**Background**

We are a brand selling hobby models online. Customers ask for a small radio-controlled rover with six wheels that drives on floors and also climbs indoor walls. It is sold for ages 14 and up. Most returns in this class come from models that slide off the wall, arrive cracked or break in their first fall.

**Goals**

- Climb straight up clean painted plaster and glass, and steer there, at 0.4 m/s or more.
- Weigh no more than 53 g ready to drive.
- Run for 0.048 h (just under three minutes) of steady climbing on a 3.7 V supply, drawing about 21 W.
- Recharge from a 5 V USB port within two hours.
- Cross a 5 mm door strip on the floor.
- Still drive after a fall of 1.5 m onto a hard floor. The parts most exposed in a fall should be replaceable at home.
- A hand brushing the top with 1 N must not touch any fast-moving part.

**Constraints**

- Volume: 200,000 a year.
- Size: within 175 x 135 x 75 mm, to suit our small parcel.
- Use: dry rooms, with household dust and hair.
- Cost: 9 euros ex works, for a shop price of 40 euros.
- The maker is a toy moulder with hand assembly lines. Its moulds take at most four side slides, and do not reliably fill walls under 0.6 mm, tapered edges apart.

---

**What holding on to a wall costs**

On a wall the tyres must carry the whole weight by friction, so the force pressing them on matters more than anything else. Plaster rules out magnets. A suction skirt must ride close to the surface to seal, and a 5 mm door strip would strike it. That leaves propellers that blow away from the surface and press the rover onto it.

The layout below comes to 70 g, or 0.69 N. I estimate 0.9 N of thrust, so the tyres need a friction of 0.687 / 0.9 = 0.76. With the centre of mass about 30 mm off the wall, the weight moves the load 0.69 x 30 / 0.9 = 23 mm down the wall. The end axles stand 52.8 mm from the middle one, so the rover does not tip off.

**Two propellers that overlap**

One propeller would save a motor. Within the 135 mm width limit it could be about 90 mm across, beside the same wheels. Two of 76 mm have 1.43 times its area, so the single one needs about 19 % more ideal power for the same thrust, and its torque would keep turning the rover. Two of opposite hand cancel their torques.

Side by side, their axes would be about 78 mm apart, and the shell's nose would reach 80.6 mm from the middle. The tyres reach 77.8 mm, so the nose would hit a wall first. I set the axes 69 mm apart and run the rear propeller 8 mm lower, so that the discs overlap by 7 mm without touching.

Each propeller is pressed onto a bought coreless motor, 10 x 20 mm. Its constant is 3.7 V / 3,979 rad/s = 0.93 mN m/A, so 2.6 A gives 2.4 mN m against the 2.3 needed at 19,500 rpm. At that current the full supply would allow 38,000 x (3.7 - 0.91) / 3.7 = 28,700 rpm, so the controller can hold the thrust as the cell runs down. The winding loses 2.6² x 0.35 = 2.4 W. Three open ducts in each motor socket therefore lead air along the can. Thrust pushes the motor down, out of its socket, so a hook under the can holds it, and a drop of elastic glue takes the torque.

**Six wheels from two motors**

Six wheel motors would weigh 8.4 g against 2.8 g for two, and each would still need its own reduction. The cost aim settles it: one 6 x 12 mm motor a side. The rover steers by running its sides at different speeds, which needs no steering joint.

Each wheel carries a 54-tooth ring. A 12-tooth pinion between two rings joins axles 52.8 mm apart, and leaves 2.8 mm between unstretched tyres. The ratio is 48/9 x 54/9 x 54/12 = 144. Two stages of 12:1 would need a 108-tooth gear, 43 mm across at module 0.4, beside 50 mm tyres.

Climbing takes 0.69 N x 25 mm = 17 mN m, or 8.6 a side. Turning on the wall scrubs the four end tyres. At a friction of 1.0 and equal loads that adds 0.9 x 4/6 x 52.8 / 110 x 25 = 7 mN m a side. The total of 16 exceeds the rated 12, but stays under the 35 available for short times. That peak is 0.6 A x 0.74 mN m/A x 144, with the gears taken at 55 %. The end axles stand 0.46 mm higher than the middle ones, which moves load to the middle tyres and eases the scrub. At equal loads, though, the tyres slip first: the outer side needs 16 / 25 = 0.64 N and grips with 0.9 / 2 = 0.45 N.

Wheels and gears run on plain plastic bores, the wheels on shouldered steel screws and the gears on steel pins. Ball bearings would add cost and mass at these loads.

**A frame that stays out of the air**

The frame is a PA6 lattice in one moulding, because it must hold pressed pins and springy hooks beside warm motors. Its braces are blades 0.6 mm thick at the top and 6.6 mm deep, standing on edge to the airflow. A keel joins the two motor towers across the deck.

One stalled wheel loads its teeth with 35 / 21.6 = 1.6 N, which twists the side rails and spreads the gears. The lower flanges are therefore 5.5 mm wide beside the axles, with gussets up to the bosses. I still estimate that the ring meshes open by 0.5 mm of their 1.52 mm tooth depth at stall. Their contact ratio is then about 0.9, below 1, so the rails must be stiffened or the 0.6 A limit lowered, and the result tested.

**Thin covers from four slides**

At 200,000 a year, moulds pay for every plastic piece. The shell is PP, 0.7 mm thick and open below. Four slides form its walls and their air slots; the cavity forms the 32 windows in its shoulder. The nose and tail edges rise toward the ends.

The guard is a separate PP hoop with spokes, clipped into those windows, so that a broken one comes off without tools. Four slides can form eight barbed clips. The other four clips, on the slanted corners, only locate.

The tyres are soft sponge rubber rings, bought to a friction of 1.0 or more on paint and glass. They reach past the shell at nose and tail, and meet the floor or wall there first.

**Cell, board and leads**

Steady climbing draws 2 x 2.6 + 2 x 0.2 + 0.02 = 5.6 A. A 300 mAh, 30 C pouch cell can give 9 A and weighs 8 g. One of twice the mass would raise the friction needed to about 0.85, so I keep the small one. It lies under the slotted deck, with 0.5 mm left for swelling.

The board hangs below it, facing down. Five pairs of leads go to keyed plugs, and none crosses a moving joint. The cell's plug is of a different type from the others. The two wheel-motor plugs are alike, so a driving test must catch a swap.

**Assembly and repair**

Propeller motors go in from below and wheel motors from inside the rails. Then come the gears on their pins, the cell on its cover, the board with two screws, the plugs and the propellers. The shell takes four screws. Wheels and guard go on last. A driver reaches the shell's screws through the front wheels and between the rear two tyres, so the wheels stay on for repair.

**Check against the brief**

- **Mass: missed.** The groups add up to 70 g against 53: covers 7.9, frame 11.2, wheels and tyres 14.4, propellers with motors 17.2, wheel drives 6.8, cell and cover 8.9, board and small parts 4.0. The leads and the board's chips are not in these figures and will add to them. I accepted heavier propeller motors and frame braces for cooling and stiffness. The excess of 17 g equals both propellers with their motors, so no small change removes it. Release waits for the buyer's answer: may the rover weigh over 70 g if it climbs?
- **Climbing on walls: to be tested first. Steering there: missed by calculation.** Losses in the shell may cut the thrust to 0.77 N, which asks a friction of 0.9. With tyres of 1.0 that leaves 0.77 - 0.69 = 0.08 N for the weight of the leads and the board's chips and for all that the guard's closer spokes take and weigh, so the rover must climb with all of them on. Dust could make it slide. Since the tyres slip in a turn by the sum above, the end tyres' load, the axle spacing or the track must change before release.
- **Speed:** met by calculation. 200 rpm on 50 mm tyres is 0.52 m/s against 0.4, and at 0.2 A the motors allow 48,000 x (3.7 - 0.8) / 3.7 / 144 = 261 rpm.
- **Power:** met in steady climbing, 5.6 A x 3.7 V = 20.7 W against about 21. With every motor at its limit it is 27 W for seconds.
- **Run time: to be tested.** 0.3 Ah / 5.6 A = 0.054 h on paper, with little in reserve.
- **Charging:** not shown yet. 0.3 Ah / 0.26 A = 1.2 h leaves 0.8 h of the two for the taper and for a cell over 45 °C to cool first; both have to be worked out. The USB socket stands on the board and faces down, so the cable goes in with the rover on its back. The charger, like the board's other chips, is not drawn and still has to be laid out.
- **Door strip:** clearance met, with 7.9 mm against 5 under the frame's guards round the reduction gears. Climbing over it is to be tested.
- **Fall: to be tested.** The guard and the tyres can be replaced by hand, and the wheels with a small cross-head driver. Pressed pins would need a punch, so each wheel turns on a shouldered screw with 3 mm of thread in the frame. These six screws add a part, and their hold in the frame is to be tested, also after several changes of a wheel.
- **Brushing hand: missed.** A single cross spoke, held firmly at its ends, bends about 4 mm under 1 N, and the front hub is 4.8 mm below. The crossing spokes help. A finger pushed between the spokes reaches the blades, so the age limit and a warning must stay. Before any rover is sold, the guard also needs stiffer spokes, too close together for a finger; they are to be tried with a test finger, and will cost some thrust and mass. Their gap and depth have still to be worked out, so that the finger stays clear of blades and hubs and the cost stays within what the leads and chips leave of the 0.08 N for climbing. The model still has the weaker, wider-spaced spokes.
- **Size:** met, 155.6 x 120.4 x 63.9 mm within 175 x 135 x 75; stretching the tyres onto their wheels adds up to 1 mm to the length.
- **Cost:** not costed. Parts, moulding and assembly have to be priced against the 9 euros. Two wheel motors instead of six, plain bores, one screw for all six wheels and one pin for four of the gears serve it.
- **Hair:** not shown. It can reach the open ring gears; how to keep it out or clear it has to be worked out.
- **Moulding:** met as drawn, with at most the four side slides allowed, and walls that go below 0.6 mm only at tapered edges.

design.py (build123d, millimetres) builds the pieces and their assembly, and ends with product, the parts list, where each made piece names the folder of its shop programs. Its other words: bodies: what moves as one, the first standing still; joins: how the copies of a body hold; joints: a tree, each at 0 in the pose drawn; holds_by: the pair that keeps a setting, or hand, or load; stops: copies that meet at the end of a range; couples: gears, screws, belts and cables; rolls: how it runs on the floor; cables: drawn only; order: each copy with the way it comes from, and how far; show: about six seconds of the product at work; set: formed after fitting; along: threaded on before the wire is fixed; yearly: how many are made in a year; spec: the ratings, loads, sizes and flows of such a product; drives: what moves each axis; tolerances: datums, sizes and fits that matter, by piece. Part 1 of 2:

FILE: design.py
"""Six-wheeled wall-climbing rover. The nose points to -x; the left side is -y."""
import math

from build123d import *


SIDES = {"left": -1, "right": 1}
BOTH = SIDES.values()
DRAFT = 0.6
SLOPE = math.tan(math.radians(DRAFT))
LEAD_IN = 0.3
END_PLAY = 0.15  # at each end of a wheel or gear
UP = (Align.CENTER, Align.CENTER, Align.MIN)
DOWN = (Align.CENTER, Align.CENTER, Align.MAX)

# Teeth, involute at 20 degrees: module, number, profile shift, addendum in modules
RING = (0.8, 54, -0.3, 1)
LINK_PINION = (0.8, 12, 0.3, 0.9)
OUTPUT_WHEEL = (0.4, 54, -0.4, 1)
REDUCTION_WHEEL = (0.4, 48, -0.4, 1)
SMALL_PINION = (0.4, 9, 0.4, 0.9)
PRESSURE_ANGLE = 20
BACKLASH = 0.2  # in modules, for a pair


def centre_distance(a, b):
    return a[0] * (a[1] + b[1]) / 2


def tip_radius(teeth):
    module, count, shift, addendum = teeth
    return module * (count / 2 + shift + addendum)


def polar(radius, angle, centre=(0, 0)):
    return centre[0] + radius * math.cos(math.radians(angle)), centre[1] + radius * math.sin(math.radians(angle))


# Axes, as (x, z) on each side
TYRE_D = 50
AXLE_Z = TYRE_D / 2
LINK_X = centre_distance(RING, LINK_PINION)
ROCKER = 0.5  # degrees by which the axles rise toward both ends, so that the middle tyres bear most and the others scrub less in a turn
OUTPUT_AT, IDLER_AT = (polar(LINK_X, angle, (0, AXLE_Z)) for angle in (180 - ROCKER, ROCKER))
AXLES = {"front": polar(LINK_X, 180 - ROCKER, OUTPUT_AT), "middle": (0, AXLE_Z), "rear": polar(LINK_X, ROCKER, IDLER_AT)}
REDUCTION_ANGLE = -30
REDUCTION_AT = polar(centre_distance(OUTPUT_WHEEL, SMALL_PINION), REDUCTION_ANGLE, OUTPUT_AT)
MOTOR_AT = polar(centre_distance(REDUCTION_WHEEL, SMALL_PINION), 180, REDUCTION_AT)
FAN_X = 34.5  # the propellers' axes, and the centres of the oval's ends

# Shell
SHELL_R, SHELL_WALL, SHELL_DRAFT = 41.4, 0.7, 0.8
SHELL_FOOT, SHOULDER_Z, SHELL_TOP = 31, 55.5, 62.2
SHOULDER_ROUND = 2.4
RIM_R, RIM_W, RIM_H = 35.8, 0.8, 2
WINDOW_IN, WINDOW_OUT, WINDOW_ROUND = 35.9, 40.5, 0.9
WINDOW_WIDTHS = ((6.2, 12), (9.8, 4.8))  # at the top and at the foot, in turn
WINDOW_PITCH, WINDOW_ANGLE = FAN_X / 3, 18
SLOT_H = 4
ROW_Z = (50.3, 44, 37.6)
SIDE_SLOTS = (  # from x, to x, row by row
    ((-60, -46), (-43, -22), (-19.5, -15.5), (-13, 1), (3.5, 10.5), (13, 17), (19.5, 33.5), (36, 44), (46.5, 50.5)),
    ((-64.5, -45.5), (-42.5, -15), (-12.5, -8.5), (-6, 8), (10.5, 17.5), (20, 24), (26.5, 40.5), (43, 51.5)),
    ((-62, -51), (-48, -36.5), (-13.5, -4.5), (-2, 2), (4.5, 18), (20.5, 27.5), (30, 34), (36.5, 49)),
)
NOSE_SLOT = (7, 20)  # from y, to y
CRANKED_SLOT = (9, 18.5, 27.5, 29.5)  # y of its centre line's corners
NOSE_EDGE = ((-61, SHELL_FOOT), (-67.5, 36.3), (-77, 39.3))  # the lower edge rises to clear a wall
TAIL_EDGE = ((55, SHELL_FOOT), (63, 37), (77, 38.5))
ARCH_GAP = 0.2
SEAM_Z, SEAM_ANGLE, SEAM_W, SEAM_H = 54.2, 51, 0.4, 0.1  # fine ridges where the mould's slides meet
SCREW_PAD_R, SCREW_PAD_T = 1.7, 0.9  # flats under the screws' heads on the round nose
TAIL_SLOT_W, TAIL_SLOT_H, TAIL_SLOT_Z = 64, 2.4, 46.5
LENS_ANGLE, LENS_Z, LENS_H, LENS_T = 114, 42.8, 5.5, 0.8
PEG_D, PEG_HOLE_D, PEG_Y, PEG_Z = 1.2, 1.3, 13.5, 43.9
STAKE_D, STAKE_H = 1.9, 0.4

# Guard
GUARD_H, HOOP_W, HOOP_ROUND = 1.7, 1.3, 0.45
SPOKE_W, SPOKE_H, STAR_D = 1.1, 1.6, 3.4
CORNER_CLIP_ANGLE = 2 * WINDOW_ANGLE
CLIP_W, CLIP_H, CLIP_IN, CLIP_T, CLIP_FLARE = 4.8, 6, 36.1, 1.3, 1.4
CLIP_RIB_W, CLIP_RIB_T = 2.6, 0.7
BARB, BARB_GAP = 0.6, 0.15  # the barb reaches three times as far under the rim as the guard can shift
STUB_ROOM_L, STUB_ROOM_H = 3, 0.6  # under each corner clip, for the stub of one of the shell's gates
LUG_L, LUG_T, LUG_H, LUG_GAP = 5.6, 0.7, 1.3, 0.2  # inside the rim: they keep it over the barbs, and let the spokes prop it

# Wheel, with z outward from the inner face of its gear ring
WHEEL_Y, WHEEL_W = 47.3, 12.9
RING_FACE, RING_BORE_R = 2.6, 19.7
WHEEL_WALL, DRUM_R, LIP_R = 0.7, 22, 22.7
TYRE_Z = RING_FACE + WHEEL_WALL
TYRE_W = WHEEL_W - WHEEL_WALL - TYRE_Z
DRUM_HOLES, DRUM_HOLE_W, DRUM_HOLE_L, DRUM_HOLE_Z = 18, 4.2, 6.6, 7.2
DISH_TOP, DISH_T = 9.7, 1.2
PAIR_GAP, WHEEL_SPOKE_W, PAIR_ROOT_R, CROTCH_R = 5.4, 1.2, 4.4, 2.5
HUB_R, HUB_FOOT, CAP_R, CAP_TOP, CAP_BORE_D, CAP_DEPTH = 1.55, 3.1, 2.3, 10.4, 3.1, 0.65
BLEND_R = 3.6  # where the cap runs out into the dish
TYRE_STRETCH = 1.2  # on the diameter; the foam grips the drum and keys into its holes

# Shouldered pins: shank, length, head, head's height, length and diameter of the knurled point
AXLE_PIN = (1.5, 11, 2.8, 0.5, 2.5, 1.1)
GEAR_PIN = (1.2, 9, 2, 0.4, 2.5, 0.8)
WHEEL_SCREW = (1.5, 11.5, 2.8, 0.7, 3, 1.1)  # its point stands for a thread of 1.4, which is not drawn
RUN_FIT = 0.15  # on the diameter
PIN_SQUEEZE = 0.03  # of shank and point, before the knurl
WHEEL_PIN_Y = WHEEL_Y + CAP_TOP - CAP_DEPTH + END_PLAY

# Gears: y of their faces
LINK_END_Y = WHEEL_Y + RING_FACE - 4 * END_PLAY  # clear of the tyre's flange
IDLER_Y = 46.6
OUTPUT_Y, OUTPUT_HUB_Y, OUTPUT_FACE = 42.8, 43.1, 1.5
REDUCTION_Y, REDUCTION_FACE_Y, REDUCTION_FACE, REDUCTION_END_Y = 39.4, 39.7, 1.4, 44.6
PINION_Y, PINION_L = 39.1, 2.8
GEAR_WEB, GEAR_RIM, GEAR_HUB_R = 0.6, 0.6, 1.5
ACETAL_WEB, WEB_HOLES, WEB_HOLE_D, WEB_HOLE_R = 0.8, 5, 4.2, 5.2

# Coreless motors: can, length, shaft, shaft's length, nose
FAN_MOTOR = (10, 20, 1, 6, 3.5)
DRIVE_MOTOR = (6, 12, 0.8, 4, 2.2)
CAN_FIT, PROP_FIT, PINION_FIT = 0.09, 0.03, 0.02  # interference on the diameter; the pinion sits on a knurl
SLEEVE_BAND = 0.11  # a drive motor's sleeve may come out tighter by this, never wider, so that it still grips when damp
HOOK_GAP = 0.25  # behind a can, for its length's scatter
FANS = {"front": (-FAN_X, 46.3, -29), "rear": (FAN_X, 38.3, 45)}  # x, top of the can, angle of the blades

# Propeller, with z up from the foot of its hub
PROP_LIFT, PROP_HUB_H, PROP_HUB_D, PROP_SHANK_D, PROP_SHANK_H = 0.8, 10.3, 4.4, 3.2, 4
BLADE_Z, BLADE_PITCH, CAMBER = 7, 30, 0.05
BLADE_EDGE, BLADE_BEVEL = 0.25, 0.1  # the edges' thickness, and the share of the width over which they taper; the rest is thick enough to fill
BLADE = ((1, 2.6, 1.5), (4, 4.6, 1.2), (8, 9.5, 0.85), (14, 12.5, 0.7), (22, 11, 0.65), (30, 8.2, 0.65), (35, 5.8, 0.65), (38, 3.2, 0.65))  # radius, width, thickness
BLADE_ROOT_R = 8  # the twist eases off inside this radius

# Frame
WALL = 0.6
RAIL_Y, RAIL_T, RAIL_FOOT, RAIL_END, RAIL_ROUND = 39, 0.8, 20.5, 4.6, 3
FLANGE_W, FLANGE_T = 1.6, 0.7
LOW_FLANGE_W = 5.5  # between the axles, where it keeps the rings in mesh under load
RAIL_PAD, RAIL_PAD_X = 1.1, (-38, 22)  # the rails' free ends are thicker, against twisting
RAIL_HOLES = ((-46.5, 3.5), (7, 5), (17.5, 4), (34.5, 7), (44, 4.5))  # x, diameter
CASE_R, CASE_Y, CASE_ROUND, GEAR_GAP = 12.5, 44.8, 0.25, 0.6
CASE_HOLES = ((45, 7.5, 5), (90, 8.6, 4), (135, 7.5, 5), (180, 8, 3.5), (222, 8.2, 5))  # angle, radius, diameter
CASE_RIBS, CASE_RIB_H = (70, 110, 160, 200), 3  # angles, between the holes, and height; they keep the output gear's pin upright
AXLE_BOSS_R, BOSS_R, GUSSET_L = 2, 1.5, 6.5
SMALL_BOSS_R = 1.2
SLEEVE_SLIT, SLEEVE_TAB, TONGUE_L, TONGUE_SLIT = 2, 0.55, 5, 1
FRAME_SPLIT_Z = MOTOR_AT[1]  # the draft runs both ways from here
DECK_Z, DECK_W, DECK_SKIRT = 32.5, 24, 6.6
DECK_FOOT = DECK_Z - DECK_SKIRT
DECK_SLOT_L, DECK_SLOT_W, DECK_SLOT_PITCH, DECK_SLOT_ROWS, DECK_SLOT_X = 9, 2, 4.8, 10, 5.6
KEEL_H, RIB_T = 4, 0.9  # the keel carries the thrust of both towers across the deck
BAY_L, BAY_SCREW_Y, LEAD_NOTCH_W = 46, 24.6, 2.4  # the cell's bay under the deck
SKIRT_X, END_WALL_Y, STRUT_Y = (DECK_W - WALL) / 2, (BAY_L + WALL) / 2, 14  # the middle of a skirt and of an end wall; where the struts land
FORK_SLIT, FORK_PRONG, FORK_PINCH = 2.4, 1, 0.1  # the prongs squeeze the aerial's insulation
SOCKET_GRIP, SLIT_W, SLIT_L, NOTCH_H = 17, 3.4, 12.5, 3.5
SOCKET_R = FAN_MOTOR[0] / 2 + 0.05 + WALL
LOBE_AT, LOBE_R, NOSE_HOLE_D = 5.9, 2.2, 4.5
CRUSH_RIB_W, CRUSH_RIB_ANGLE = 0.6, 32
HOOK_ANGLE, HOOK_W, HOOK_H, HOOK_BARB = 120, 2.4, 2, 0.35  # behind a can's rim
FAN_BARB = 0.5  # takes the thrust
SCREW_D, SCREW_L, LONG_SCREW_L, SCREW_HEAD_D, SCREW_HEAD_H = 1.4, 4, 8, 2.7, 1.15
PILOT_D, PILOT_DEPTH, SCREW_HOLE_D = 1.1, 4.6, 1.6
SHELL_SCREW_Z, SCREW_BOSS_R = 33.2, 1.4
BEAM_X, BEAM_ROOT_X = -41, -18  # where the front beams meet the rails and the keel
SHELL_SCREWS = [(x, SHELL_SCREW_Z) for x in (BEAM_X, LINK_X)]  # a driver passes through the front wheel, and between two tyres

# Cell, its cover and the board, one under the other
CELL_W, CELL_L, CELL_T, CELL_BOARD_L, CELL_TAPE = 20, 42, 5, 4, 0.7
PAD_W, PAD_L, PAD_T, PAD_ROUND = 16, 12, 0.5, 1
CELL_Z = DECK_FOOT + PAD_T  # a tenth of its thickness stays free under the deck, for swelling
COVER_LIP, COVER_FIT, EAR_R, STANDOFF_R, STANDOFF_H = 2, 0.15, 2.6, 1.5, 2.6
VENT_L, VENT_W, VENT_Y = 14, 2, (8.6, 17.4)
POST_R, DOWEL_D, DOWEL_HOLE_D = 1.1, 1.2, 1.35
BOARD_L, BOARD_W, BOARD_T, BOARD_ROUND = 56, 22, 0.8, 2
BOARD_Z = DECK_FOOT - WALL - STANDOFF_H
# Sockets: length, width, height, pitch, round pin, hole, how far the plug stands out
BT = (5.9, 3.6, 5, 2, 1, 1.3, 2.5)  # BT2.0, for the cell alone; its housing's sizes are assumed
EH = (7.5, 3.8, 6, 2.5, 0.7, 1, 2.1)  # JST EH
PICO = (4.25, 3.2, 4.2, 1.25, 0.3, 0.5, 1.2)  # Molex PicoBlade
SOCKET_WALL, SOCKET_FLOOR, SOCKET_PIN_L, PLUG_FIT = 0.5, 1.2, 2.4, 0.04
# On the board, which hangs face down with its x to the left and its y forward: kind, x, y, angle
SOCKETS = {
    "cell": (BT, 24, 7, 0),
    "front fan": (EH, 13, 5, 90),
    "rear fan": (EH, 13, -5, -90),
    "left drive": (PICO, -3.4, 8.6, 0),
    "right drive": (PICO, -9.6, 8.6, 0),
}
SWITCH_AT, SWITCH_L, SWITCH_W, SWITCH_H, SWITCH_PITCH, SWITCH_HOLE = (-6.5, -8.4), 8.5, 3.7, 3.5, 2.5, 0.9
LEVER_L, LEVER_W, LEVER_H, SWITCH_TRAVEL = 2, 1.5, 3, 2
USB_AT, USB_L, USB_W, USB_H, USB_WALL = (-17, 0), 9, 3.2, 6.5, 0.3  # upright, with room for the cable's plug all round
USB_TONGUE, USB_LEGS, USB_LEG_D, USB_HOLE = (6.7, 0.7), (5.6, 2.4), 0.6, 0.9
AERIAL_AT, AERIAL_HOLE, AERIAL_L = (-25.5, -8.5), 0.8, 31  # a quarter wave, which runs aft, away from the cell's foil
BOARD_SCREWS = [(x, 0) for x in (-BAY_SCREW_Y, BAY_SCREW_Y)]
BOARD_DOWELS = ((3, -2.2), (-25, 8))

# Leads: diameter, radius of their bends; and how low their loops hang
CELL_LEAD, AERIAL, FAN_LEAD, DRIVE_LEAD = (1.3, 4), (1, 3.1), (0.8, 3), (0.6, 2.2)  # AWG 22, 26, 26 and 32
CELL_LOOP_Y, CELL_LOOP_Z, FAN_LOOP_Z, DRIVE_LOOP_Y, DRIVE_LOOP_Z, CAP_SUNK = 34, 9.4, 10.2, 20, 12.8, 0.4
AERIAL_Z = BOARD_Z - BOARD_T - AERIAL[1] - 0.2


def gear_outline(teeth):
    """A spur gear with one tooth on +x; each flank is an arc through three points of the involute."""
    module, count, shift, _ = teeth
    alpha = math.radians(PRESSURE_ANGLE)
    base, root, tip = module * count / 2 * math.cos(alpha), module * (count / 2 + shift - 1.25), tip_radius(teeth)
    start = max(base, root)

    def half(radius):
        roll = math.acos(base / radius)
        thickness = math.pi / 2 + 2 * shift * math.tan(alpha) - BACKLASH / 2
        return math.degrees(thickness / count + math.tan(alpha) - alpha - math.tan(roll) + roll)

    radii, pitch, edges = (start, (start + tip) / 2, tip), 360 / count, []
    for k in range(count):
        rise, fall = ([polar(r, k * pitch + way * half(r)) for r in radii] for way in (-1, 1))
        edges += [Edge.make_three_point_arc(*rise), Edge.make_line(rise[-1], fall[-1]), Edge.make_three_point_arc(*fall[::-1])]
        gap = [(k * pitch + half(start)), (k + 1) * pitch - half(start)]
        corners = [polar(r, a) for r, a in ((start, gap[0]), (root, gap[0]), (root, gap[1]), (start, gap[1]))]
        edges += [Edge.make_line(a, b) for a, b in zip(corners, corners[1:]) if math.dist(a, b) > 1e-6]
    return Face(Wire(edges))


def round_the_oval(section):
    """A section in the YZ plane, carried along the straight sides and round both ends."""
    with BuildPart() as ring:
        extrude(section, amount=FAN_X, dir=(1, 0, 0))
        revolve(section.moved(Pos(FAN_X, 0, 0)), Axis((FAN_X, 0, 0), (0, 0, -1)), 90)
        mirror(about=Plane.XZ)
        mirror(about=Plane.YZ)
    return ring.part


def on_oval(x, angle):
    """A place on the oval's centre line whose x axis points outward."""
    return Location((x, 0, 0), (0, 0, angle))


CORNER_CLIPS = [on_oval(end * FAN_X, 90 - 90 * end + way * CORNER_CLIP_ANGLE) for end in (1, -1) for way in (1, -1)]


def shell_radius(z):
    return SHELL_R + (SHOULDER_Z - z) * math.tan(math.radians(SHELL_DRAFT))


def slot(start, end, z, height=SLOT_H):
    with BuildSketch() as opening:
        with Locations(((start + end) / 2, z)):
            SlotOverall(end - start, height) if end - start > height else Circle(height / 2)
    return opening.sketch


def shell_section():
    rise = SHELL_WALL * math.sqrt(2)
    with BuildSketch(Plane.YZ) as section:
        seam = [(shell_radius(z) + out, z) for z, out in ((SEAM_Z - SEAM_W / 2, 0), (SEAM_Z, SEAM_H), (SEAM_Z + SEAM_W / 2, 0))]
        Polygon((shell_radius(SHELL_FOOT), SHELL_FOOT), *seam, (SHELL_R, SHOULDER_Z), (RIM_R, SHELL_TOP - RIM_H + rise), (RIM_R, SHELL_TOP),
                (RIM_R - RIM_W, SHELL_TOP), (RIM_R - RIM_W, SHELL_TOP - RIM_H), (RIM_R, SHELL_TOP - RIM_H),
                (SHELL_R - SHELL_WALL, SHOULDER_Z - rise + SHELL_WALL), (shell_radius(SHELL_FOOT) - SHELL_WALL, SHELL_FOOT), align=None)
        fillet(section.vertices().sort_by_distance((SHELL_R, SHOULDER_Z))[0], SHOULDER_ROUND)
        fillet(section.vertices().sort_by_distance((SHELL_R - SHELL_WALL, SHOULDER_Z - rise + SHELL_WALL))[0], SHOULDER_ROUND - SHELL_WALL)
    return section.sketch.face()


def shell_windows():
    places = [(k, on_oval(k * WINDOW_PITCH, angle)) for k in range(-2, 3) for angle in (90, -90)]
    places += [(k, on_oval(end * FAN_X, 90 - 90 * end + k * WINDOW_ANGLE)) for k in range(-5, 6) for end in (1, -1)]
    with BuildSketch(Plane.XY.offset(SHOULDER_Z - 1)) as windows:
        for k, place in places:
            top, foot = WINDOW_WIDTHS[k % 2]
            flare = (foot - top) / 2 / (WINDOW_OUT - WINDOW_IN)
            with Locations(place):
                Polygon((WINDOW_IN - 1, flare - top / 2), (WINDOW_OUT + 1, -flare - foot / 2), (WINDOW_OUT + 1, flare + foot / 2), (WINDOW_IN - 1, top / 2 - flare), align=None)
        SlotCenterToCenter(2 * FAN_X, 2 * WINDOW_OUT, mode=Mode.INTERSECT)
        SlotCenterToCenter(2 * FAN_X, 2 * WINDOW_IN, mode=Mode.SUBTRACT)
        fillet([v for v in windows.vertices() if abs(abs(v.X) - FAN_X) > 0.1 and abs(v.Y) > 0.1], WINDOW_ROUND)
    return windows.sketch


def shell_lower_edge():
    """What is cut away under the nose and the tail, seen from the side."""
    with BuildSketch(Plane.XZ) as relief:
        for edge in (NOSE_EDGE, TAIL_EDGE):
            with BuildLine():
                FilletPolyline(*edge, radius=8)
                Polyline(edge[-1], (edge[-1][0], SHELL_FOOT - 1), (edge[0][0], SHELL_FOOT - 1), edge[0])
            make_face()
    return relief.sketch


def upright_seam():
    """A ridge on the shell's wall, on the +x side of an end's centre."""
    with BuildPart() as seam:
        for z in (SHELL_FOOT, SEAM_Z - SEAM_W):
            with BuildSketch(Plane.XY.offset(z)), Locations((shell_radius(z), 0)):
                Polygon((SEAM_H, 0), (-SEAM_H, SEAM_W), (-SEAM_H, -SEAM_W), align=None)
        loft(ruled=True)
    return seam.part


def make_shell():
    reach = FAN_X + SHELL_R + 2
    with BuildPart() as shell:
        add(round_the_oval(shell_section()))
        with Locations(*[on_oval(-FAN_X, 180 + way * SEAM_ANGLE) for way in (1, -1)]):
            add(upright_seam())
        with Locations(*[on_side(side, SHELL_SCREWS[0], shell_radius(SHELL_SCREW_Z)) for side in BOTH]):
            Cylinder(SCREW_PAD_R, SCREW_PAD_T, align=DOWN)
        extrude(shell_lower_edge(), amount=reach, both=True, mode=Mode.SUBTRACT)
        extrude(shell_windows(), amount=SHELL_TOP - SHOULDER_Z, dir=(0, 0, 1), mode=Mode.SUBTRACT)
        with BuildSketch(Plane.XZ):  # side slots, arches over the gear cases, screw holes
            add([slot(start, end, z) for z, row in zip(ROW_Z, SIDE_SLOTS) for start, end in row])
            with Locations(OUTPUT_AT):
                Circle(CASE_R + ARCH_GAP)
            with Locations(*SHELL_SCREWS):
                Circle(SCREW_HOLE_D / 2)
        extrude(amount=reach, both=True, mode=Mode.SUBTRACT)
        with BuildSketch(Plane.YZ):  # nose slots
            with BuildLine():
                FilletPolyline(*zip(CRANKED_SLOT, (ROW_Z[1], ROW_Z[1], ROW_Z[0], ROW_Z[0])), radius=SLOT_H)
                offset(amount=SLOT_H / 2)
            make_face()
            add(slot(*NOSE_SLOT, ROW_Z[0]))
            mirror(about=Plane.YZ)
        extrude(amount=-reach, mode=Mode.SUBTRACT)
        with BuildSketch(Plane.YZ):  # tail slot and the holes for the lens
            add(slot(-TAIL_SLOT_W / 2, TAIL_SLOT_W / 2, TAIL_SLOT_Z, TAIL_SLOT_H))
            with Locations((-PEG_Y, PEG_Z), (PEG_Y, PEG_Z)):
                Circle(PEG_HOLE_D / 2)
        extrude(amount=reach, mode=Mode.SUBTRACT)
    return shell.part


def lens_pegs(diameter, start, end):
    """Two pegs along x, between two depths below the shell's outer face."""
    with BuildPart() as pegs:
        with BuildSketch(Plane.XZ):
            Polygon(*[(shell_radius(z) - depth, z) for z, depth in ((SHELL_FOOT, start), (SHOULDER_Z, start), (SHOULDER_Z, end), (SHELL_FOOT, end))], align=None)
        revolve(axis=Axis.Z)
        with BuildSketch(Plane.YZ):
            with Locations((-PEG_Y, PEG_Z), (PEG_Y, PEG_Z)):
                Circle(diameter / 2)
        extrude(amount=2 * SHELL_R, mode=Mode.INTERSECT)
    return pegs.part


def tail_lens(head_d):
    """About the centre of the shell's rear end. The pegs' ends have the same volume whatever their diameter."""
    low, high = shell_radius(LENS_Z), shell_radius(LENS_Z + LENS_H)
    with BuildPart() as lens:
        with BuildSketch(Plane.XZ.rotated((0, 0, -LENS_ANGLE / 2))) as section:
            Polygon((low, LENS_Z), (low + LENS_T, LENS_Z), (high + LENS_T, LENS_Z + LENS_H), (high, LENS_Z + LENS_H), align=None)
            fillet(section.vertices().sort_by(Axis.X)[2:], LENS_T / 2)
        revolve(axis=Axis.Z, revolution_arc=LENS_ANGLE)
        add(lens_pegs(PEG_D, -LENS_T / 2, SHELL_WALL + STAKE_H / 2))
        add(lens_pegs(head_d, SHELL_WALL, SHELL_WALL + STAKE_H * (STAKE_D / head_d) ** 2))
    return lens.part


def make_tail_lens():
    return tail_lens(STAKE_D)


def clip_plan(z, inset, flare):
    out, side, rib = CLIP_IN + CLIP_T - inset, CLIP_W / 2 - inset, CLIP_RIB_W / 2 - inset
    half = [(RIM_R - HOOP_W + 0.3, side + flare), (CLIP_IN - 0.1, side), (out, side), (out, rib + 0.3), (out + CLIP_RIB_T, rib)]
    with BuildSketch(Plane.XY.offset(z)) as plan:
        Polygon(*[(x, -y) for x, y in half], *half[::-1], align=None)
        fillet([v for v in plan.vertices() if v.X > CLIP_IN], 0.35)
    return plan.sketch


def guard_clip(barbed):
    """One clip, pointing outward along x; its barb catches under the shell's rim."""
    foot, catch, tip = GUARD_H - CLIP_H, -RIM_H - BARB_GAP, RIM_R - BARB
    barb = [(tip, catch - 0.4), (tip, catch), (CLIP_IN, catch)] if barbed else []
    with BuildPart() as clip:
        loft([clip_plan(0, 0, 0), clip_plan(foot, -foot * SLOPE * 2, 0)], ruled=True)
        with BuildSketch(Plane.XZ):  # room for the rim, and the barb with its lead-in
            Polygon((RIM_R - HOOP_W, 0), (RIM_R - HOOP_W, foot), (CLIP_IN, foot), *barb, (CLIP_IN - (0 if barbed else -foot * SLOPE), 0), align=None)
        extrude(amount=CLIP_W, both=True, mode=Mode.SUBTRACT)
        extrude(clip_plan(0, 0, CLIP_FLARE), amount=GUARD_H)
    return clip.part


def guard_spoke(start, end):
    way = Vector(*end) - Vector(*start)
    with BuildPart() as spoke:
        with BuildSketch(Plane(Vector(*start), x_dir=Vector(0, 0, 1).cross(way), z_dir=way)) as section:
            Rectangle(SPOKE_W, SPOKE_H, align=(Align.CENTER, Align.MIN))
            fillet(section.vertices().group_by(Axis.Y)[-1], SPOKE_W * 0.4)
        extrude(amount=way.length)
    return spoke.part


def guard_lug(length):
    """Under the hoop where it crosses +x, with a lead-in for the rim."""
    out = RIM_R - RIM_W - LUG_GAP
    with BuildPart() as lug:
        with BuildSketch(Plane.XZ):
            Polygon((out, GUARD_H / 2), (out - LUG_T, GUARD_H / 2), (out - LUG_T, -LUG_H), (out - LEAD_IN, -LUG_H), (out, 2 * LEAD_IN - LUG_H), align=None)
        extrude(amount=length / 2, both=True)
    return lug.part


def make_guard():
    """z = 0 lies on the shell's rim."""
    hoop = RIM_R - HOOP_W / 2
    with BuildPart() as guard:
        with BuildSketch():
            SlotCenterToCenter(2 * FAN_X, 2 * RIM_R)
            SlotCenterToCenter(2 * FAN_X, 2 * (RIM_R - HOOP_W), mode=Mode.SUBTRACT)
            with Locations((-FAN_X, 0), (0, 0), (FAN_X, 0)):
                Circle(STAR_D / 2)
        extrude(amount=GUARD_H)
        fillet(guard.edges().group_by(Axis.Z)[-1], HOOP_ROUND)
        with Locations(on_oval(0, 90), on_oval(0, -90)):  # all along the straight sides
            add(guard_lug(2 * FAN_X + LUG_L))
        with Locations(*[on_oval(end * FAN_X, 90 - 90 * end + turn) for end in (1, -1) for turn in (-45, 0, 45)]):
            add(guard_lug(LUG_L))
        add(guard_spoke((-FAN_X - hoop, 0), (FAN_X + hoop, 0)))
        add([guard_spoke((x, -hoop), (x, hoop)) for x in (-FAN_X, 0, FAN_X)])
        add([guard_spoke((0, side * hoop), polar(hoop, -side * (90 - 45 * end), (end * FAN_X, 0))) for end in (1, -1) for side in (1, -1)])
        with Locations(on_oval(FAN_X, 0), on_oval(-FAN_X, 180), *[on_oval(x, angle) for x in (-FAN_X, 0, FAN_X) for angle in (90, -90)]):
            add(guard_clip(barbed=True))
        with Locations(*CORNER_CLIPS):
            add(guard_clip(barbed=False))  # no slide reaches the slanted clips, so they only locate
            with Locations((CLIP_IN, 0, 0)):
                Box(2 * HOOP_W, STUB_ROOM_L, STUB_ROOM_H, align=(Align.MAX, Align.CENTER, Align.MIN), mode=Mode.SUBTRACT)
    return guard.part


def dish(drop, thickness):
    """The dome in which the wheel's spokes lie, from drop below their outer face."""
    edge, top = DRUM_R - WHEEL_WALL, DISH_TOP - drop
    with BuildPart() as dome:
        with BuildSketch(Plane.XZ):
            with BuildLine():
                for down in (0, thickness):
                    TangentArc((0, top - down), (edge, TYRE_Z - drop - down), tangent=(1, 0))
                Line((0, top), (0, top - thickness))
                Line((edge, TYRE_Z - drop), (edge, TYRE_Z - drop - thickness))
            make_face()
        revolve(axis=Axis.Z)
    return dome.part


def drum_holes(direction):
    # The oval holes run along the slide that draws them, not toward the axle
    angles = [(90 + k * 360 / DRUM_HOLES - direction + 180) % 360 - 180 for k in range(DRUM_HOLES)]
    with BuildPart() as holes:
        with BuildSketch(Plane.YZ.rotated((0, 0, direction))):
            for angle in (a for a in angles if abs(a) < 45):
                with Locations((polar(DRUM_R - WHEEL_WALL, angle)[1], DRUM_HOLE_Z)):
                    Ellipse(polar(DRUM_HOLE_W / 2, angle)[0], DRUM_HOLE_L / 2)
        extrude(amount=LIP_R)
    return holes.part


def wheel_drum():
    inside = DRUM_R - WHEEL_WALL
    with BuildPart() as drum:
        with BuildSketch(Plane.XZ) as section:
            Polygon((RING_BORE_R - 1, RING_FACE), (LIP_R, RING_FACE), (LIP_R, TYRE_Z), (DRUM_R, TYRE_Z), (DRUM_R, TYRE_Z + TYRE_W), (LIP_R, TYRE_Z + TYRE_W),
                    (LIP_R, WHEEL_W), (inside, WHEEL_W), (inside - (WHEEL_W - TYRE_Z) * SLOPE, TYRE_Z), (RING_BORE_R - 1, TYRE_Z), align=None)
            fillet(section.vertices().group_by(Axis.Y)[-1], LEAD_IN)
        revolve(axis=Axis.Z)
        for direction in (0, 90, 180, 270):
            add(drum_holes(direction), mode=Mode.SUBTRACT)
    return drum.part


def wheel_spokes():
    with BuildPart() as spokes:
        with BuildSketch():
            Circle(LIP_R)
            with PolarLocations(PAIR_ROOT_R + LIP_R / 2, 4):
                SlotOverall(LIP_R, PAIR_GAP, mode=Mode.SUBTRACT)
            with GridLocations(*[PAIR_GAP + 2 * WHEEL_SPOKE_W + LIP_R] * 2, 2, 2):
                RectangleRounded(LIP_R, LIP_R, CROTCH_R, mode=Mode.SUBTRACT)
        extrude(amount=WHEEL_W)
        add(dish(0, DISH_T), mode=Mode.INTERSECT)
    return spokes.part


def make_wheel():
    with BuildPart() as wheel:
        extrude(gear_outline(RING), amount=RING_FACE)
        add(wheel_drum())
        Cone(RING_BORE_R, RING_BORE_R - WHEEL_W * SLOPE, WHEEL_W, align=UP, mode=Mode.SUBTRACT)
        add(wheel_spokes())
        with BuildSketch(Plane.XZ):  # hub
            under = DISH_TOP - DISH_T / 2
            with BuildLine():
                Polyline((BLEND_R, under), (HUB_R + (under - HUB_FOOT) * SLOPE, under), (HUB_R, HUB_FOOT), (0, HUB_FOOT), (0, CAP_TOP), (CAP_R - LEAD_IN, CAP_TOP), (CAP_R, CAP_TOP - LEAD_IN))
                RadiusArc((CAP_R, CAP_TOP - LEAD_IN), (BLEND_R, under + LEAD_IN), -BLEND_R)
                Line((BLEND_R, under + LEAD_IN), (BLEND_R, under))
            make_face()
        revolve(axis=Axis.Z)
        with Locations((0, 0, CAP_TOP)):
            Hole(CAP_BORE_D / 2, CAP_DEPTH)
        with Locations((0, 0, HUB_FOOT)):
            add(bore_with_lead_in(WHEEL_SCREW[0] + RUN_FIT, CAP_TOP - CAP_DEPTH - HUB_FOOT), mode=Mode.SUBTRACT)
    return wheel.part


def make_tyre():
    with BuildPart() as tyre:
        with BuildSketch():
            Circle(TYRE_D / 2)
            Circle(DRUM_R - TYRE_STRETCH / 2, mode=Mode.SUBTRACT)
        extrude(amount=TYRE_W)
    return tyre.part


def root_radius(teeth):
    return teeth[0] * (teeth[1] / 2 + teeth[2] - 1.25)


def bore_with_lead_in(diameter, length, lead=0.2):
    """A bore from z = 0 to length, with a lead-in at both ends."""
    r = diameter / 2
    with BuildPart() as bore:
        with BuildSketch(Plane.XZ):
            Polygon((0, 0), (r + lead, 0), (r, lead), (r, length - lead), (r + lead, length), (0, length), align=None)
        revolve(axis=Axis.Z)
    return bore.part


def make_output_gear():
    hub, length = OUTPUT_HUB_Y - OUTPUT_Y, LINK_END_Y - OUTPUT_Y
    with BuildPart() as gear:
        extrude(gear_outline(OUTPUT_WHEEL), amount=OUTPUT_FACE)
        extrude(Pos(0, 0, OUTPUT_FACE) * gear_outline(LINK_PINION), amount=length - OUTPUT_FACE)
        Cylinder(root_radius(OUTPUT_WHEEL) - GEAR_RIM, OUTPUT_FACE - GEAR_WEB, align=UP, mode=Mode.SUBTRACT)
        cored = length - GEAR_WEB  # the pinion is cored out from behind
        Cone(root_radius(LINK_PINION) - GEAR_RIM, root_radius(LINK_PINION) - GEAR_RIM - cored * SLOPE, cored, align=UP, mode=Mode.SUBTRACT)
        with Locations((0, 0, hub)):
            Cone(GEAR_HUB_R, GEAR_HUB_R + cored * SLOPE, cored - hub, align=UP)
            add(bore_with_lead_in(AXLE_PIN[0] + RUN_FIT, length - hub), mode=Mode.SUBTRACT)
    return gear.part


def make_idler():
    length = LINK_END_Y - IDLER_Y
    with BuildPart() as gear:
        extrude(gear_outline(LINK_PINION), amount=length)
        with BuildSketch():
            Circle(root_radius(LINK_PINION) - GEAR_RIM)
            Circle(GEAR_HUB_R, mode=Mode.SUBTRACT)
        extrude(amount=length - GEAR_WEB, mode=Mode.SUBTRACT)
        add(bore_with_lead_in(AXLE_PIN[0] + RUN_FIT, length), mode=Mode.SUBTRACT)
    return gear.part


def make_reduction_gear():
    face, length = REDUCTION_FACE_Y - REDUCTION_Y, REDUCTION_END_Y - REDUCTION_Y
    with BuildPart() as gear:
        extrude(Pos(0, 0, face) * gear_outline(REDUCTION_WHEEL), amount=REDUCTION_FACE)
        extrude(Pos(0, 0, face + REDUCTION_FACE) * gear_outline(SMALL_PINION), amount=length - face - REDUCTION_FACE)
        Cylinder(root_radius(REDUCTION_WHEEL) - ACETAL_WEB, face + REDUCTION_FACE - ACETAL_WEB, align=UP, mode=Mode.SUBTRACT)
        Cylinder(GEAR_HUB_R, face + REDUCTION_FACE, align=UP)
        with PolarLocations(WEB_HOLE_R, WEB_HOLES):
            Hole(WEB_HOLE_D / 2)
        add(bore_with_lead_in(GEAR_PIN[0] + RUN_FIT, length), mode=Mode.SUBTRACT)
    return gear.part


def make_motor_pinion():
    with BuildPart() as gear:
        extrude(gear_outline(SMALL_PINION), amount=PINION_L)
        add(bore_with_lead_in(DRIVE_MOTOR[2] - PINION_FIT, PINION_L), mode=Mode.SUBTRACT)
    return gear.part


def pin_profile(size):
    """Half of a headed pin as (r, z), from its point to its head, whose underside is at z = 0."""
    d, length, head, height, point_l, point = size
    edge = d / 10
    return [(0, -length), (point / 2 - edge, -length), (point / 2, 2 * edge - length), (point / 2, point_l - length), (d / 2, point_l - length),
            (d / 2, 0), (head / 2, 0), (head / 2, height - edge), (head / 2 - edge, height), (0, height)]


def headed_pin(size):
    with BuildPart() as pin:
        with BuildSketch(Plane.XZ):
            Polygon(*pin_profile(size), align=None)
        revolve(axis=Axis.Z)
    return pin.part


def make_axle_pin():
    return headed_pin(AXLE_PIN)


def make_gear_pin():
    return headed_pin(GEAR_PIN)


def camber_line(radius, width, hand, share=1):
    """Front, middle and back of that share of a blade along +x, as (y, z). hand 1 turns anticlockwise and blows upward."""
    rise = BLADE_PITCH / (2 * math.pi * max(radius, BLADE_ROOT_R)) * width / 2
    return [(-hand * s * width / 2, BLADE_Z + s * rise - CAMBER * width * (1 - s**2)) for s in (-share, 0, share)]


def propeller(hand):
    with BuildPart() as prop:
        for radius, width, thickness in BLADE:
            upper, lower = ([(y, z + way * thickness / 2) for y, z in camber_line(radius, width, hand, 1 - 2 * BLADE_BEVEL)] for way in (1, -1))
            nose, _, tail = ([(y, z + way * BLADE_EDGE / 2) for way in (1, -1)] for y, z in camber_line(radius, width, hand))
            with BuildSketch(Plane.YZ.offset(radius)):
                with BuildLine():
                    ThreePointArc(*upper)
                    Polyline(upper[2], *tail, lower[2])
                    ThreePointArc(*lower[::-1])
                    Polyline(lower[0], *nose[::-1], upper[0])
                make_face()
        blade = loft()
        add(blade.rotate(Axis.Z, 180))
        with BuildSketch(Plane.XZ) as hub:
            shank, top = PROP_SHANK_D / 2, PROP_HUB_D / 2
            Polygon((0, 0), (shank - PROP_SHANK_H * SLOPE, 0), (shank, PROP_SHANK_H), (top, PROP_SHANK_H + 1), (top, PROP_HUB_H), (0, PROP_HUB_H), align=None)
            fillet(hub.vertices().sort_by_distance((top, PROP_HUB_H))[0], 0.6)
        revolve(axis=Axis.Z)
        with Locations(Location((0, 0, 0), (180, 0, 0))):
            CounterSinkHole((FAN_MOTOR[2] - PROP_FIT) / 2, FAN_MOTOR[2] / 2 + LEAD_IN, FAN_MOTOR[3] - PROP_LIFT, 90)
    return prop.part


def make_front_propeller():
    return propeller(1)


def make_rear_propeller():
    return propeller(-1)


def side_plane(y):
    """Upright, at y on the left side: its x is the rover's x, its y is up and its z points outward."""
    return Plane.XZ.offset(y)


def boss(at, start, end, radius, tip=None):
    """A drafted boss on the left side, from y = start (its root) to y = end."""
    length = abs(end - start)
    with BuildPart() as stud:
        with Locations(side_plane(start).location * Location((*at, 0), (0 if end > start else 180, 0, 0))):
            Cone(radius, tip or radius - length * SLOPE, length, align=UP)
    return stud.part


def rail_outline(inset):
    with BuildSketch() as outline:
        with Locations((0, (RAIL_FOOT + SHELL_FOOT) / 2)):
            RectangleRounded(2 * (AXLES["rear"][0] + RAIL_END - inset), SHELL_FOOT - RAIL_FOOT - 2 * inset, RAIL_ROUND - inset)
    return outline.sketch


def rail_holes():
    with BuildSketch() as holes:
        for x, d in RAIL_HOLES:
            with Locations((x, (RAIL_FOOT + SHELL_FOOT) / 2)):
                Circle(d / 2)
    return holes.sketch


def pin_seats():
    """Where the pins go in: place, y of the boss's end, y under the pin's head, pin."""
    axles = [(at, WHEEL_Y + HUB_FOOT - END_PLAY, WHEEL_PIN_Y, WHEEL_SCREW) for at in AXLES.values()]
    links = [(at, y - END_PLAY, LINK_END_Y + END_PLAY, AXLE_PIN) for at, y in ((OUTPUT_AT, OUTPUT_HUB_Y), (IDLER_AT, IDLER_Y))]
    return [*axles, *links, (REDUCTION_AT, REDUCTION_Y - END_PLAY, REDUCTION_END_Y + END_PLAY, GEAR_PIN)]


MOTOR_Y = RAIL_Y - RAIL_T
SLEEVE_END_Y = MOTOR_Y - DRIVE_MOTOR[1] - HOOK_GAP
SMALL_BOSS_Y = REDUCTION_END_Y + END_PLAY - GEAR_PIN[1]
SCREW_BOSS_FOOT = SHELL_FOOT - FLANGE_T
SHELL_SEAT_Y = shell_radius(SHELL_FOOT) - SHELL_WALL - 0.05


def sleeve_slit(start):
    """The slit along the top of the left motor sleeve, inward from y = start."""
    with BuildPart() as slit:
        with Locations(side_plane(start).location * Pos(MOTOR_AT) * Pos(0, DRIVE_MOTOR[0] / 2 - SLEEVE_TAB)):
            Box(SLEEVE_SLIT, SLEEVE_TAB + 2 * WALL, start - SLEEVE_END_Y, align=(Align.CENTER, Align.MIN, Align.MAX))
    return slit.part


def frame_bores():
    """All that the left slide's core pins leave open: pin seats, motor seat, screw pilots."""
    with BuildPart() as bores:
        with Locations(side_plane(RAIL_Y).location * Pos(MOTOR_AT)):
            Cylinder((DRIVE_MOTOR[0] - CAN_FIT) / 2, RAIL_Y - SLEEVE_END_Y, align=DOWN)
        add(sleeve_slit(RAIL_Y), mode=Mode.SUBTRACT)  # leaves a tab in the rail, which stops the can
        for at, end, head, pin in pin_seats():  # the pin's shoulder stops on the step, which sets the end play; a punch drives a pressed one out from behind, and a wheel's screw is turned out
            d, length, _, _, point_l, point = pin
            start = SMALL_BOSS_Y if pin is GEAR_PIN else RAIL_Y - RAIL_T - LEAD_IN
            with Locations(side_plane(end).location * Pos(at)):
                Cylinder(point * (1 - PIN_SQUEEZE) / 2, end - start, align=DOWN)
                Cylinder(d * (1 - PIN_SQUEEZE) / 2, end - head + length - point_l, align=DOWN)
                Cone(d / 2 - 0.1, d / 2 + 0.2, LEAD_IN, align=DOWN)
        with Locations(*[side_plane(SHELL_SEAT_Y).location * Pos(at) for at in SHELL_SCREWS]):
            Cylinder(PILOT_D / 2, PILOT_DEPTH - SHELL_WALL, align=DOWN)
    return bores.part


def motor_sleeve():
    """The left drive motor goes in from the inside, until the hook on the tongue snaps behind it."""
    x, z = MOTOR_AT
    can, outside = DRIVE_MOTOR[0] / 2, DRIVE_MOTOR[0] / 2 + WALL
    with BuildPart() as sleeve:
        with Locations(side_plane(RAIL_Y).location * Pos(MOTOR_AT)):
            Cylinder(outside, RAIL_Y - SLEEVE_END_Y, align=DOWN)
        with Locations((x, -SLEEVE_END_Y, z)), GridLocations(HOOK_W + TONGUE_SLIT, 0, 2, 1):
            Box(TONGUE_SLIT, TONGUE_L, outside, align=(Align.CENTER, Align.MAX, Align.MAX), mode=Mode.SUBTRACT)
        add(sleeve_slit(MOTOR_Y), mode=Mode.SUBTRACT)
        with BuildSketch(Plane.YZ.offset(x)):
            with Locations((-SLEEVE_END_Y, z)):
                Polygon((-TONGUE_L, -outside - 0.05), (HOOK_H, -outside - 0.05), (HOOK_H, -can - 0.05), (0.4, HOOK_BARB - can), (-TONGUE_L, HOOK_BARB - can), align=None)
        extrude(amount=HOOK_W / 2, both=True)
    return sleeve.part


def reduction_stays():
    """Two ribs inside the left rail keep the reduction gear's pin upright: one to the motor's sleeve, one up to the rail's top."""
    x, z = REDUCTION_AT
    height, sleeve = SHELL_FOOT - z, MOTOR_AT[0] + (DRIVE_MOTOR[0] + WALL) / 2
    with BuildPart() as stays:
        with BuildSketch(Plane.XY.offset(z)), Locations((x, -RAIL_Y + RAIL_T / 2)):
            Rectangle(WALL + 2 * height * SLOPE, RAIL_Y - RAIL_T / 2 - SMALL_BOSS_Y, align=(Align.CENTER, Align.MIN))
        extrude(amount=height, taper=DRAFT)
        with BuildSketch(side_plane(RAIL_Y)), Locations((x, z)):
            Rectangle(x - sleeve, WALL, align=(Align.MAX, Align.CENTER))
        extrude(amount=SMALL_BOSS_Y - RAIL_Y)
    return stays.part


def rail_face():
    """All that lies outside the left rail's drafted inner face."""
    inner, reach = RAIL_Y - RAIL_T, 4 * LINK_X
    with BuildPart() as outside:
        with BuildSketch(Plane.YZ):
            ends = [(-inner - reach * SLOPE, FRAME_SPLIT_Z + way * reach) for way in (-1, 1)]
            Polygon(ends[0], (-inner, FRAME_SPLIT_Z), ends[1], (-reach, ends[1][1]), (-reach, ends[0][1]), align=None)
        extrude(amount=reach, both=True)
    return outside.part

def side_rail():
    """The left rail with its gear case, bosses and motor sleeve."""
    inner, room = RAIL_Y - RAIL_T, tip_radius(REDUCTION_WHEEL) + GEAR_GAP
    with BuildPart() as rail:
        with BuildSketch(side_plane(inner)):  # web
            with Locations(REDUCTION_AT):
                Circle(room + WALL)
                Circle(room, mode=Mode.SUBTRACT)
                Circle(2 * SMALL_BOSS_R)
            add(rail_outline(0))
            with Locations(OUTPUT_AT):
                Circle(CASE_R)
            for angle, radius, d in CASE_HOLES:
                with Locations(polar(radius, angle, OUTPUT_AT)):
                    Circle(d / 2, mode=Mode.SUBTRACT)
            add(rail_holes(), mode=Mode.SUBTRACT)
        extrude(amount=RAIL_T)
        add(rail_face(), mode=Mode.INTERSECT)
        with BuildSketch(side_plane(RAIL_Y)):  # the thicker free ends
            add(rail_outline(FLANGE_T / 2))
            with Locations((sum(RAIL_PAD_X) / 2, AXLE_Z)):
                Rectangle(RAIL_PAD_X[1] - RAIL_PAD_X[0], TYRE_D, mode=Mode.SUBTRACT)
            with Locations(OUTPUT_AT):
                Circle(CASE_R - WALL / 2, mode=Mode.SUBTRACT)
            add(rail_holes(), mode=Mode.SUBTRACT)
        extrude(amount=RAIL_PAD)
        with BuildSketch(side_plane(RAIL_Y)):  # flanges, and the guard round the reduction gear
            add(rail_outline(0))
            with Locations(REDUCTION_AT):
                Circle(room + WALL)
            add(rail_outline(FLANGE_T), mode=Mode.SUBTRACT)
            with Locations(OUTPUT_AT):
                Circle(CASE_R - WALL / 2, mode=Mode.SUBTRACT)
        extrude(amount=FLANGE_W)
        add(boss(OUTPUT_AT, RAIL_Y, CASE_Y, CASE_R))
        add(boss(OUTPUT_AT, CASE_Y, RAIL_Y, CASE_R - WALL - (CASE_Y - RAIL_Y) * SLOPE), mode=Mode.SUBTRACT)
        fillet(rail.edges().group_by(Axis.Y)[0], CASE_ROUND)
        add(boss(REDUCTION_AT, RAIL_Y, CASE_Y, room, room + 0.1), mode=Mode.SUBTRACT)
        with BuildSketch(side_plane(RAIL_Y)), Locations(OUTPUT_AT):  # ribs on the case's floor
            for angle in CASE_RIBS:
                Rectangle(CASE_R - WALL / 2, WALL, rotation=angle, align=(Align.MIN, Align.CENTER))
        extrude(amount=CASE_RIB_H)
        with BuildSketch(side_plane(RAIL_Y + FLANGE_W)):  # the lower flange is wider from the front axle to the case, and from the middle axle to the rear one
            for start, stop in ((AXLES["front"][0], OUTPUT_AT[0]), (AXLES["middle"][0], AXLES["rear"][0])):
                with Locations(((start + stop) / 2, RAIL_FOOT + FLANGE_T / 2)):
                    Rectangle(stop - start + 2 * WALL, FLANGE_T)
            with Locations(OUTPUT_AT):
                Circle(CASE_R - WALL / 2, mode=Mode.SUBTRACT)
        extrude(amount=LOW_FLANGE_W - FLANGE_W, taper=DRAFT)
        for at, end, _, pin in pin_seats():
            if at in AXLES.values():
                add(boss(at, RAIL_Y, end, AXLE_BOSS_R, BOSS_R))
            else:
                add(boss(at, RAIL_Y, end, BOSS_R if pin is AXLE_PIN else SMALL_BOSS_R))
        for x, z in (*AXLES.values(), IDLER_AT):
            with BuildSketch(Plane.YZ.offset(x)):  # gussets out to the flanges
                Polygon((-RAIL_Y, RAIL_FOOT + FLANGE_T / 2), (-RAIL_Y, SHELL_FOOT - FLANGE_T / 2), (-RAIL_Y - FLANGE_W, SHELL_FOOT - FLANGE_T / 2),
                        (-RAIL_Y - GUSSET_L, z), (LEAD_IN - RAIL_Y - LOW_FLANGE_W, RAIL_FOOT + FLANGE_T / 2), align=None)
            extrude(amount=WALL / 2, both=True)
        add(boss(REDUCTION_AT, RAIL_Y, SMALL_BOSS_Y, SMALL_BOSS_R))
        add([motor_sleeve(), reduction_stays()])
    return rail.part


def deck_section(inset):
    """The deck's drafted channel; with an inset, the room under it."""
    half, top = DECK_W / 2 - inset, DECK_Z - inset
    spread = (top - DECK_FOOT) * SLOPE
    with BuildSketch(Plane.XZ) as section:
        Polygon((-half - spread, DECK_FOOT), (half + spread, DECK_FOOT), (half, top), (-half, top), align=None)
    return section.sketch


def brace(start, end):
    """A drafted blade as deep as the deck, on edge to the air."""
    way = Vector(*end) - Vector(*start)
    with BuildPart() as blade:
        with BuildSketch(Plane(Vector(*start, DECK_FOOT), x_dir=Vector(0, 0, 1).cross(way), z_dir=way)):
            Trapezoid(WALL + 2 * DECK_SKIRT * SLOPE, DECK_SKIRT, 90 - DRAFT, align=(Align.CENTER, Align.MIN))
        extrude(amount=way.length)
    return blade.part


# On the left side: a beam ties the rail's front end to the keel, a knee ties its rear end to the bay's end wall, and a strut steadies each tower
BRACES = (
    ((BEAM_ROOT_X, 0), (BEAM_X, RAIL_T / 2 - RAIL_Y)),
    ((SKIRT_X, -END_WALL_Y), (LINK_X + RAIL_T, RAIL_T / 2 - RAIL_Y)),
    *(((end * FAN_X, WALL / 2 - SOCKET_R), (end * SKIRT_X, -STRUT_Y)) for end in BOTH),
)


def bay_end():
    """The left end wall of the cell's bay, with the boss for the cover's screw."""
    height = DECK_SKIRT - WALL
    with BuildPart() as end:
        with BuildSketch(Plane.YZ), Locations((-END_WALL_Y, DECK_FOOT + height / 2)):
            Trapezoid(WALL + 2 * height * SLOPE, height, 90 - DRAFT, rotation=180)
        extrude(amount=SKIRT_X, both=True)
        with Locations((0, -BAY_SCREW_Y, DECK_FOOT)):
            Cone(SCREW_BOSS_R, SCREW_BOSS_R + height * SLOPE, height, align=UP)
            Cylinder(PILOT_D / 2, height, align=UP, mode=Mode.SUBTRACT)
            Cone(PILOT_D / 2 + LEAD_IN, PILOT_D / 2, LEAD_IN, align=UP, mode=Mode.SUBTRACT)
    return end.part


def keel():
    """A drafted blade from tower to tower, which bridges the deck."""
    front, rear, ridge = SOCKET_R - WALL / 2 - FAN_X, FAN_X - LOBE_AT - LOBE_R + WALL / 2, DECK_Z + KEEL_H
    with BuildPart() as rib:
        with BuildSketch(Plane.XZ):
            Polygon((front, DECK_FOOT), (-SKIRT_X, DECK_FOOT), (-SKIRT_X, DECK_Z), (SKIRT_X, DECK_Z), (SKIRT_X, DECK_FOOT), (rear, DECK_FOOT),
                    (rear, DECK_Z + KEEL_H / 2), (SKIRT_X, ridge), (-SKIRT_X, ridge), (front, DECK_Z + KEEL_H / 4), align=None)
        extrude(amount=RIB_T, both=True)
        with BuildSketch(Plane.YZ), Locations((0, DECK_FOOT)):
            Trapezoid(RIB_T + 2 * (ridge - DECK_FOOT) * SLOPE, ridge - DECK_FOOT, 90 - DRAFT, align=(Align.CENTER, Align.MIN))
        extrude(amount=FAN_X, both=True, mode=Mode.INTERSECT)
    return rib.part


def aerial_fork():
    """Hangs from the deck's rear skirt."""
    gap, foot = AERIAL[0] - FORK_PINCH, AERIAL_Z - AERIAL[0]
    height = DECK_FOOT - foot
    with BuildPart() as fork:
        with Locations((SKIRT_X + DECK_SKIRT * SLOPE, -AERIAL_AT[0], foot)):
            Box(WALL, gap + 2 * FORK_PRONG, height, align=UP)
            Box(WALL, gap, FORK_SLIT, align=UP, mode=Mode.SUBTRACT)
    return fork.part


def hook_z(top):
    return top - FAN_MOTOR[1] - HOOK_GAP


def tower_foot(top):
    return min(FRAME_SPLIT_Z, hook_z(top) - HOOK_H)


def crush_rib(top):
    """On +x; its crest is straight, and it narrows downward."""
    with BuildPart() as rib:
        with BuildSketch(Plane.YZ.offset((FAN_MOTOR[0] - CAN_FIT) / 2)), Locations((0, top - SOCKET_GRIP / 2)):
            Trapezoid(CRUSH_RIB_W, SOCKET_GRIP, 90 - DRAFT, rotation=180)
        extrude(amount=2 * WALL / 3)
    return rib.part


def trefoil(top, inset):
    """The outside of a propeller motor's socket; with an inset, the room in it. Its three lobes are ducts, open at both ends, through which the propeller draws air along the can."""
    height = top + WALL - tower_foot(top)
    with BuildPart() as body:
        with Locations((0, 0, tower_foot(top))):
            with PolarLocations(LOBE_AT, 3, 60):
                Cone(LOBE_R - inset + height * SLOPE, LOBE_R - inset, height, align=UP)
            Cone(SOCKET_R - inset + (height - inset) * SLOPE, SOCKET_R - inset, height - inset, align=UP)
        if inset:  # six crush ribs centre the can
            for start in (-CRUSH_RIB_ANGLE, CRUSH_RIB_ANGLE):
                with PolarLocations(0, 3, start):
                    add(crush_rib(top), mode=Mode.SUBTRACT)
    return body.part


def socket_slit(top, angle):
    """The hook's slit runs down to the hook, so that the cavity's steel reaches it."""
    half, foot = SLIT_W / 2, hook_z(top) if angle == HOOK_ANGLE else top - SLIT_L
    with BuildPart() as cut:
        with BuildSketch(Plane.YZ.rotated((0, 0, angle)).offset(FAN_MOTOR[0] / 2 - 1)) as slit:
            narrow = half - (top - foot) * SLOPE
            Polygon((-narrow, foot), (narrow, foot), (half, top + WALL), (-half, top + WALL), align=None)
            fillet(slit.vertices().group_by(Axis.Y)[0], 0.25 if angle == HOOK_ANGLE else 1)
        extrude(amount=LOBE_R)
    return cut.part


def motor_hook(top):
    catch, root, tip = hook_z(top), SOCKET_R - WALL / 4, FAN_MOTOR[0] / 2 - FAN_BARB
    with BuildPart() as hook:
        with BuildSketch(Plane.XZ.rotated((0, 0, HOOK_ANGLE))):
            Polygon((root, catch), (tip, catch), (tip, catch - 0.4), (root, catch - HOOK_H), align=None)
        extrude(amount=HOOK_W / 2, both=True)
    return hook.part


def lead_notches():
    with BuildPart() as notches:
        with BuildSketch(Plane.YZ.offset(FAN_MOTOR[0] / 2 - 1)):
            with Locations((0, FRAME_SPLIT_Z)):
                SlotOverall(2 * NOTCH_H, SLIT_W, rotation=90)
        notch = extrude(amount=LOBE_R)
        add([notch.rotate(Axis.Z, angle) for angle in (120, 240)])
    return notches.part


def make_frame():
    inner = RAIL_Y - RAIL_T
    with BuildPart() as frame:
        extrude(deck_section(0), amount=RAIL_Y, both=True)
        extrude(deck_section(WALL), amount=inner, both=True, mode=Mode.SUBTRACT)
        with BuildSketch(Plane.XY.offset(DECK_Z)):  # cooling slots over the cell
            with GridLocations(2 * DECK_SLOT_X, DECK_SLOT_PITCH, 2, DECK_SLOT_ROWS):
                SlotOverall(DECK_SLOT_L, DECK_SLOT_W)
        extrude(amount=-WALL, mode=Mode.SUBTRACT)
        add(side_rail())
        with BuildSketch(side_plane(SHELL_SEAT_Y)):  # bosses for the shell's screws
            with Locations(*SHELL_SCREWS):
                Circle(SCREW_BOSS_R)
                Rectangle(2 * SCREW_BOSS_R, SHELL_SCREW_Z - SCREW_BOSS_FOOT, align=(Align.CENTER, Align.MAX))
        extrude(amount=-PILOT_DEPTH)
        for x, _ in SHELL_SCREWS:  # a thin wedge props each boss
            with BuildSketch(Plane.YZ.offset(x)):
                Polygon((-RAIL_Y + RAIL_T / 2, RAIL_FOOT), (-inner, RAIL_FOOT), (LEAD_IN - inner, SCREW_BOSS_FOOT), (-RAIL_Y + RAIL_T / 2, SCREW_BOSS_FOOT), align=None)
            extrude(amount=SCREW_BOSS_R, both=True)
        with BuildSketch(Plane.XY.offset(SHELL_FOOT)):  # the front one follows the shell's curve
            with Locations((BEAM_X, -SHELL_SEAT_Y)):
                Rectangle(3 * SCREW_BOSS_R, PILOT_DEPTH)
            with Locations((-FAN_X, 0)):
                Circle(SHELL_SEAT_Y, mode=Mode.SUBTRACT)
        extrude(amount=PILOT_DEPTH, mode=Mode.SUBTRACT)
        add([bay_end(), *(brace(*ends) for ends in BRACES)])
        add(frame_bores(), mode=Mode.SUBTRACT)
        split(bisect_by=Plane.XZ, keep=Keep.TOP)
        mirror(about=Plane.XZ)
        with Locations((-SOCKETS["cell"][2], -END_WALL_Y, DECK_FOOT)):  # the cell's leads leave the bay here
            Box(LEAD_NOTCH_W, 2 * WALL, CELL_T, align=UP, mode=Mode.SUBTRACT)
        add([keel(), aerial_fork()])
        for x, top, _ in FANS.values():
            with Locations((x, 0, 0)):
                add(trefoil(top, 0))
                add(trefoil(top, WALL), mode=Mode.SUBTRACT)
                add([socket_slit(top, angle) for angle in (0, 120, 240)], mode=Mode.SUBTRACT)
                add(motor_hook(top))
                with Locations((0, 0, top)):
                    Cylinder(NOSE_HOLE_D / 2, WALL, align=UP, mode=Mode.SUBTRACT)
        with Locations((-FAN_X, 0, 0)):
            add(lead_notches(), mode=Mode.SUBTRACT)
    return frame.part


def make_cell_cover():
    """z = 0 lies on the deck's skirts. Its lips enter the bay; the board hangs under it, on two standoffs and two dowelled posts."""
    lip = DECK_W / 2 - WALL - COVER_FIT
    dowels = [(-y, -x) for x, y in BOARD_DOWELS]
    with BuildPart() as cover:
        with BuildSketch():
            RectangleRounded(DECK_W, BAY_L + 2 * WALL, WALL)
            with Locations((0, -BAY_SCREW_Y), (0, BAY_SCREW_Y), dowels[1]):
                Circle(EAR_R)
            with Locations(*[(0, side * y) for y in VENT_Y for side in BOTH]):
                SlotOverall(VENT_L, VENT_W, mode=Mode.SUBTRACT)
        extrude(amount=-WALL)
        with BuildSketch(Plane.XZ):
            Polygon((lip - WALL, 0), (lip, 0), (lip, COVER_LIP - 2 * LEAD_IN), (lip - LEAD_IN / 2, COVER_LIP), (lip - WALL, COVER_LIP), align=None)
            mirror(about=Plane.YZ)
        extrude(amount=BAY_L / 2 - COVER_FIT, both=True)
        with Locations(*[(*at, -WALL - STANDOFF_H) for at in dowels]):
            Cone(POST_R, POST_R + STANDOFF_H * SLOPE, STANDOFF_H, align=UP)
            Cylinder(DOWEL_D / 2, BOARD_T + LEAD_IN, align=DOWN)
        chamfer(cover.edges().group_by(Axis.Z)[0], LEAD_IN)
        with Locations(*[(0, side * BAY_SCREW_Y, -WALL - STANDOFF_H) for side in BOTH]):
            Cone(STANDOFF_R, STANDOFF_R + STANDOFF_H * SLOPE, STANDOFF_H, align=UP)
            Hole(SCREW_HOLE_D / 2)
    return cover.part


def make_cell_pad():
    with BuildPart() as pad:
        with BuildSketch():
            RectangleRounded(PAD_W, PAD_L, PAD_ROUND)
        extrude(amount=PAD_T)
    return pad.part


def socket_place(name):
    _, x, y, angle = SOCKETS[name]
    return Location((x, y, BOARD_T), (0, 0, angle))


SWITCH_PLACE = Location((*SWITCH_AT, BOARD_T))
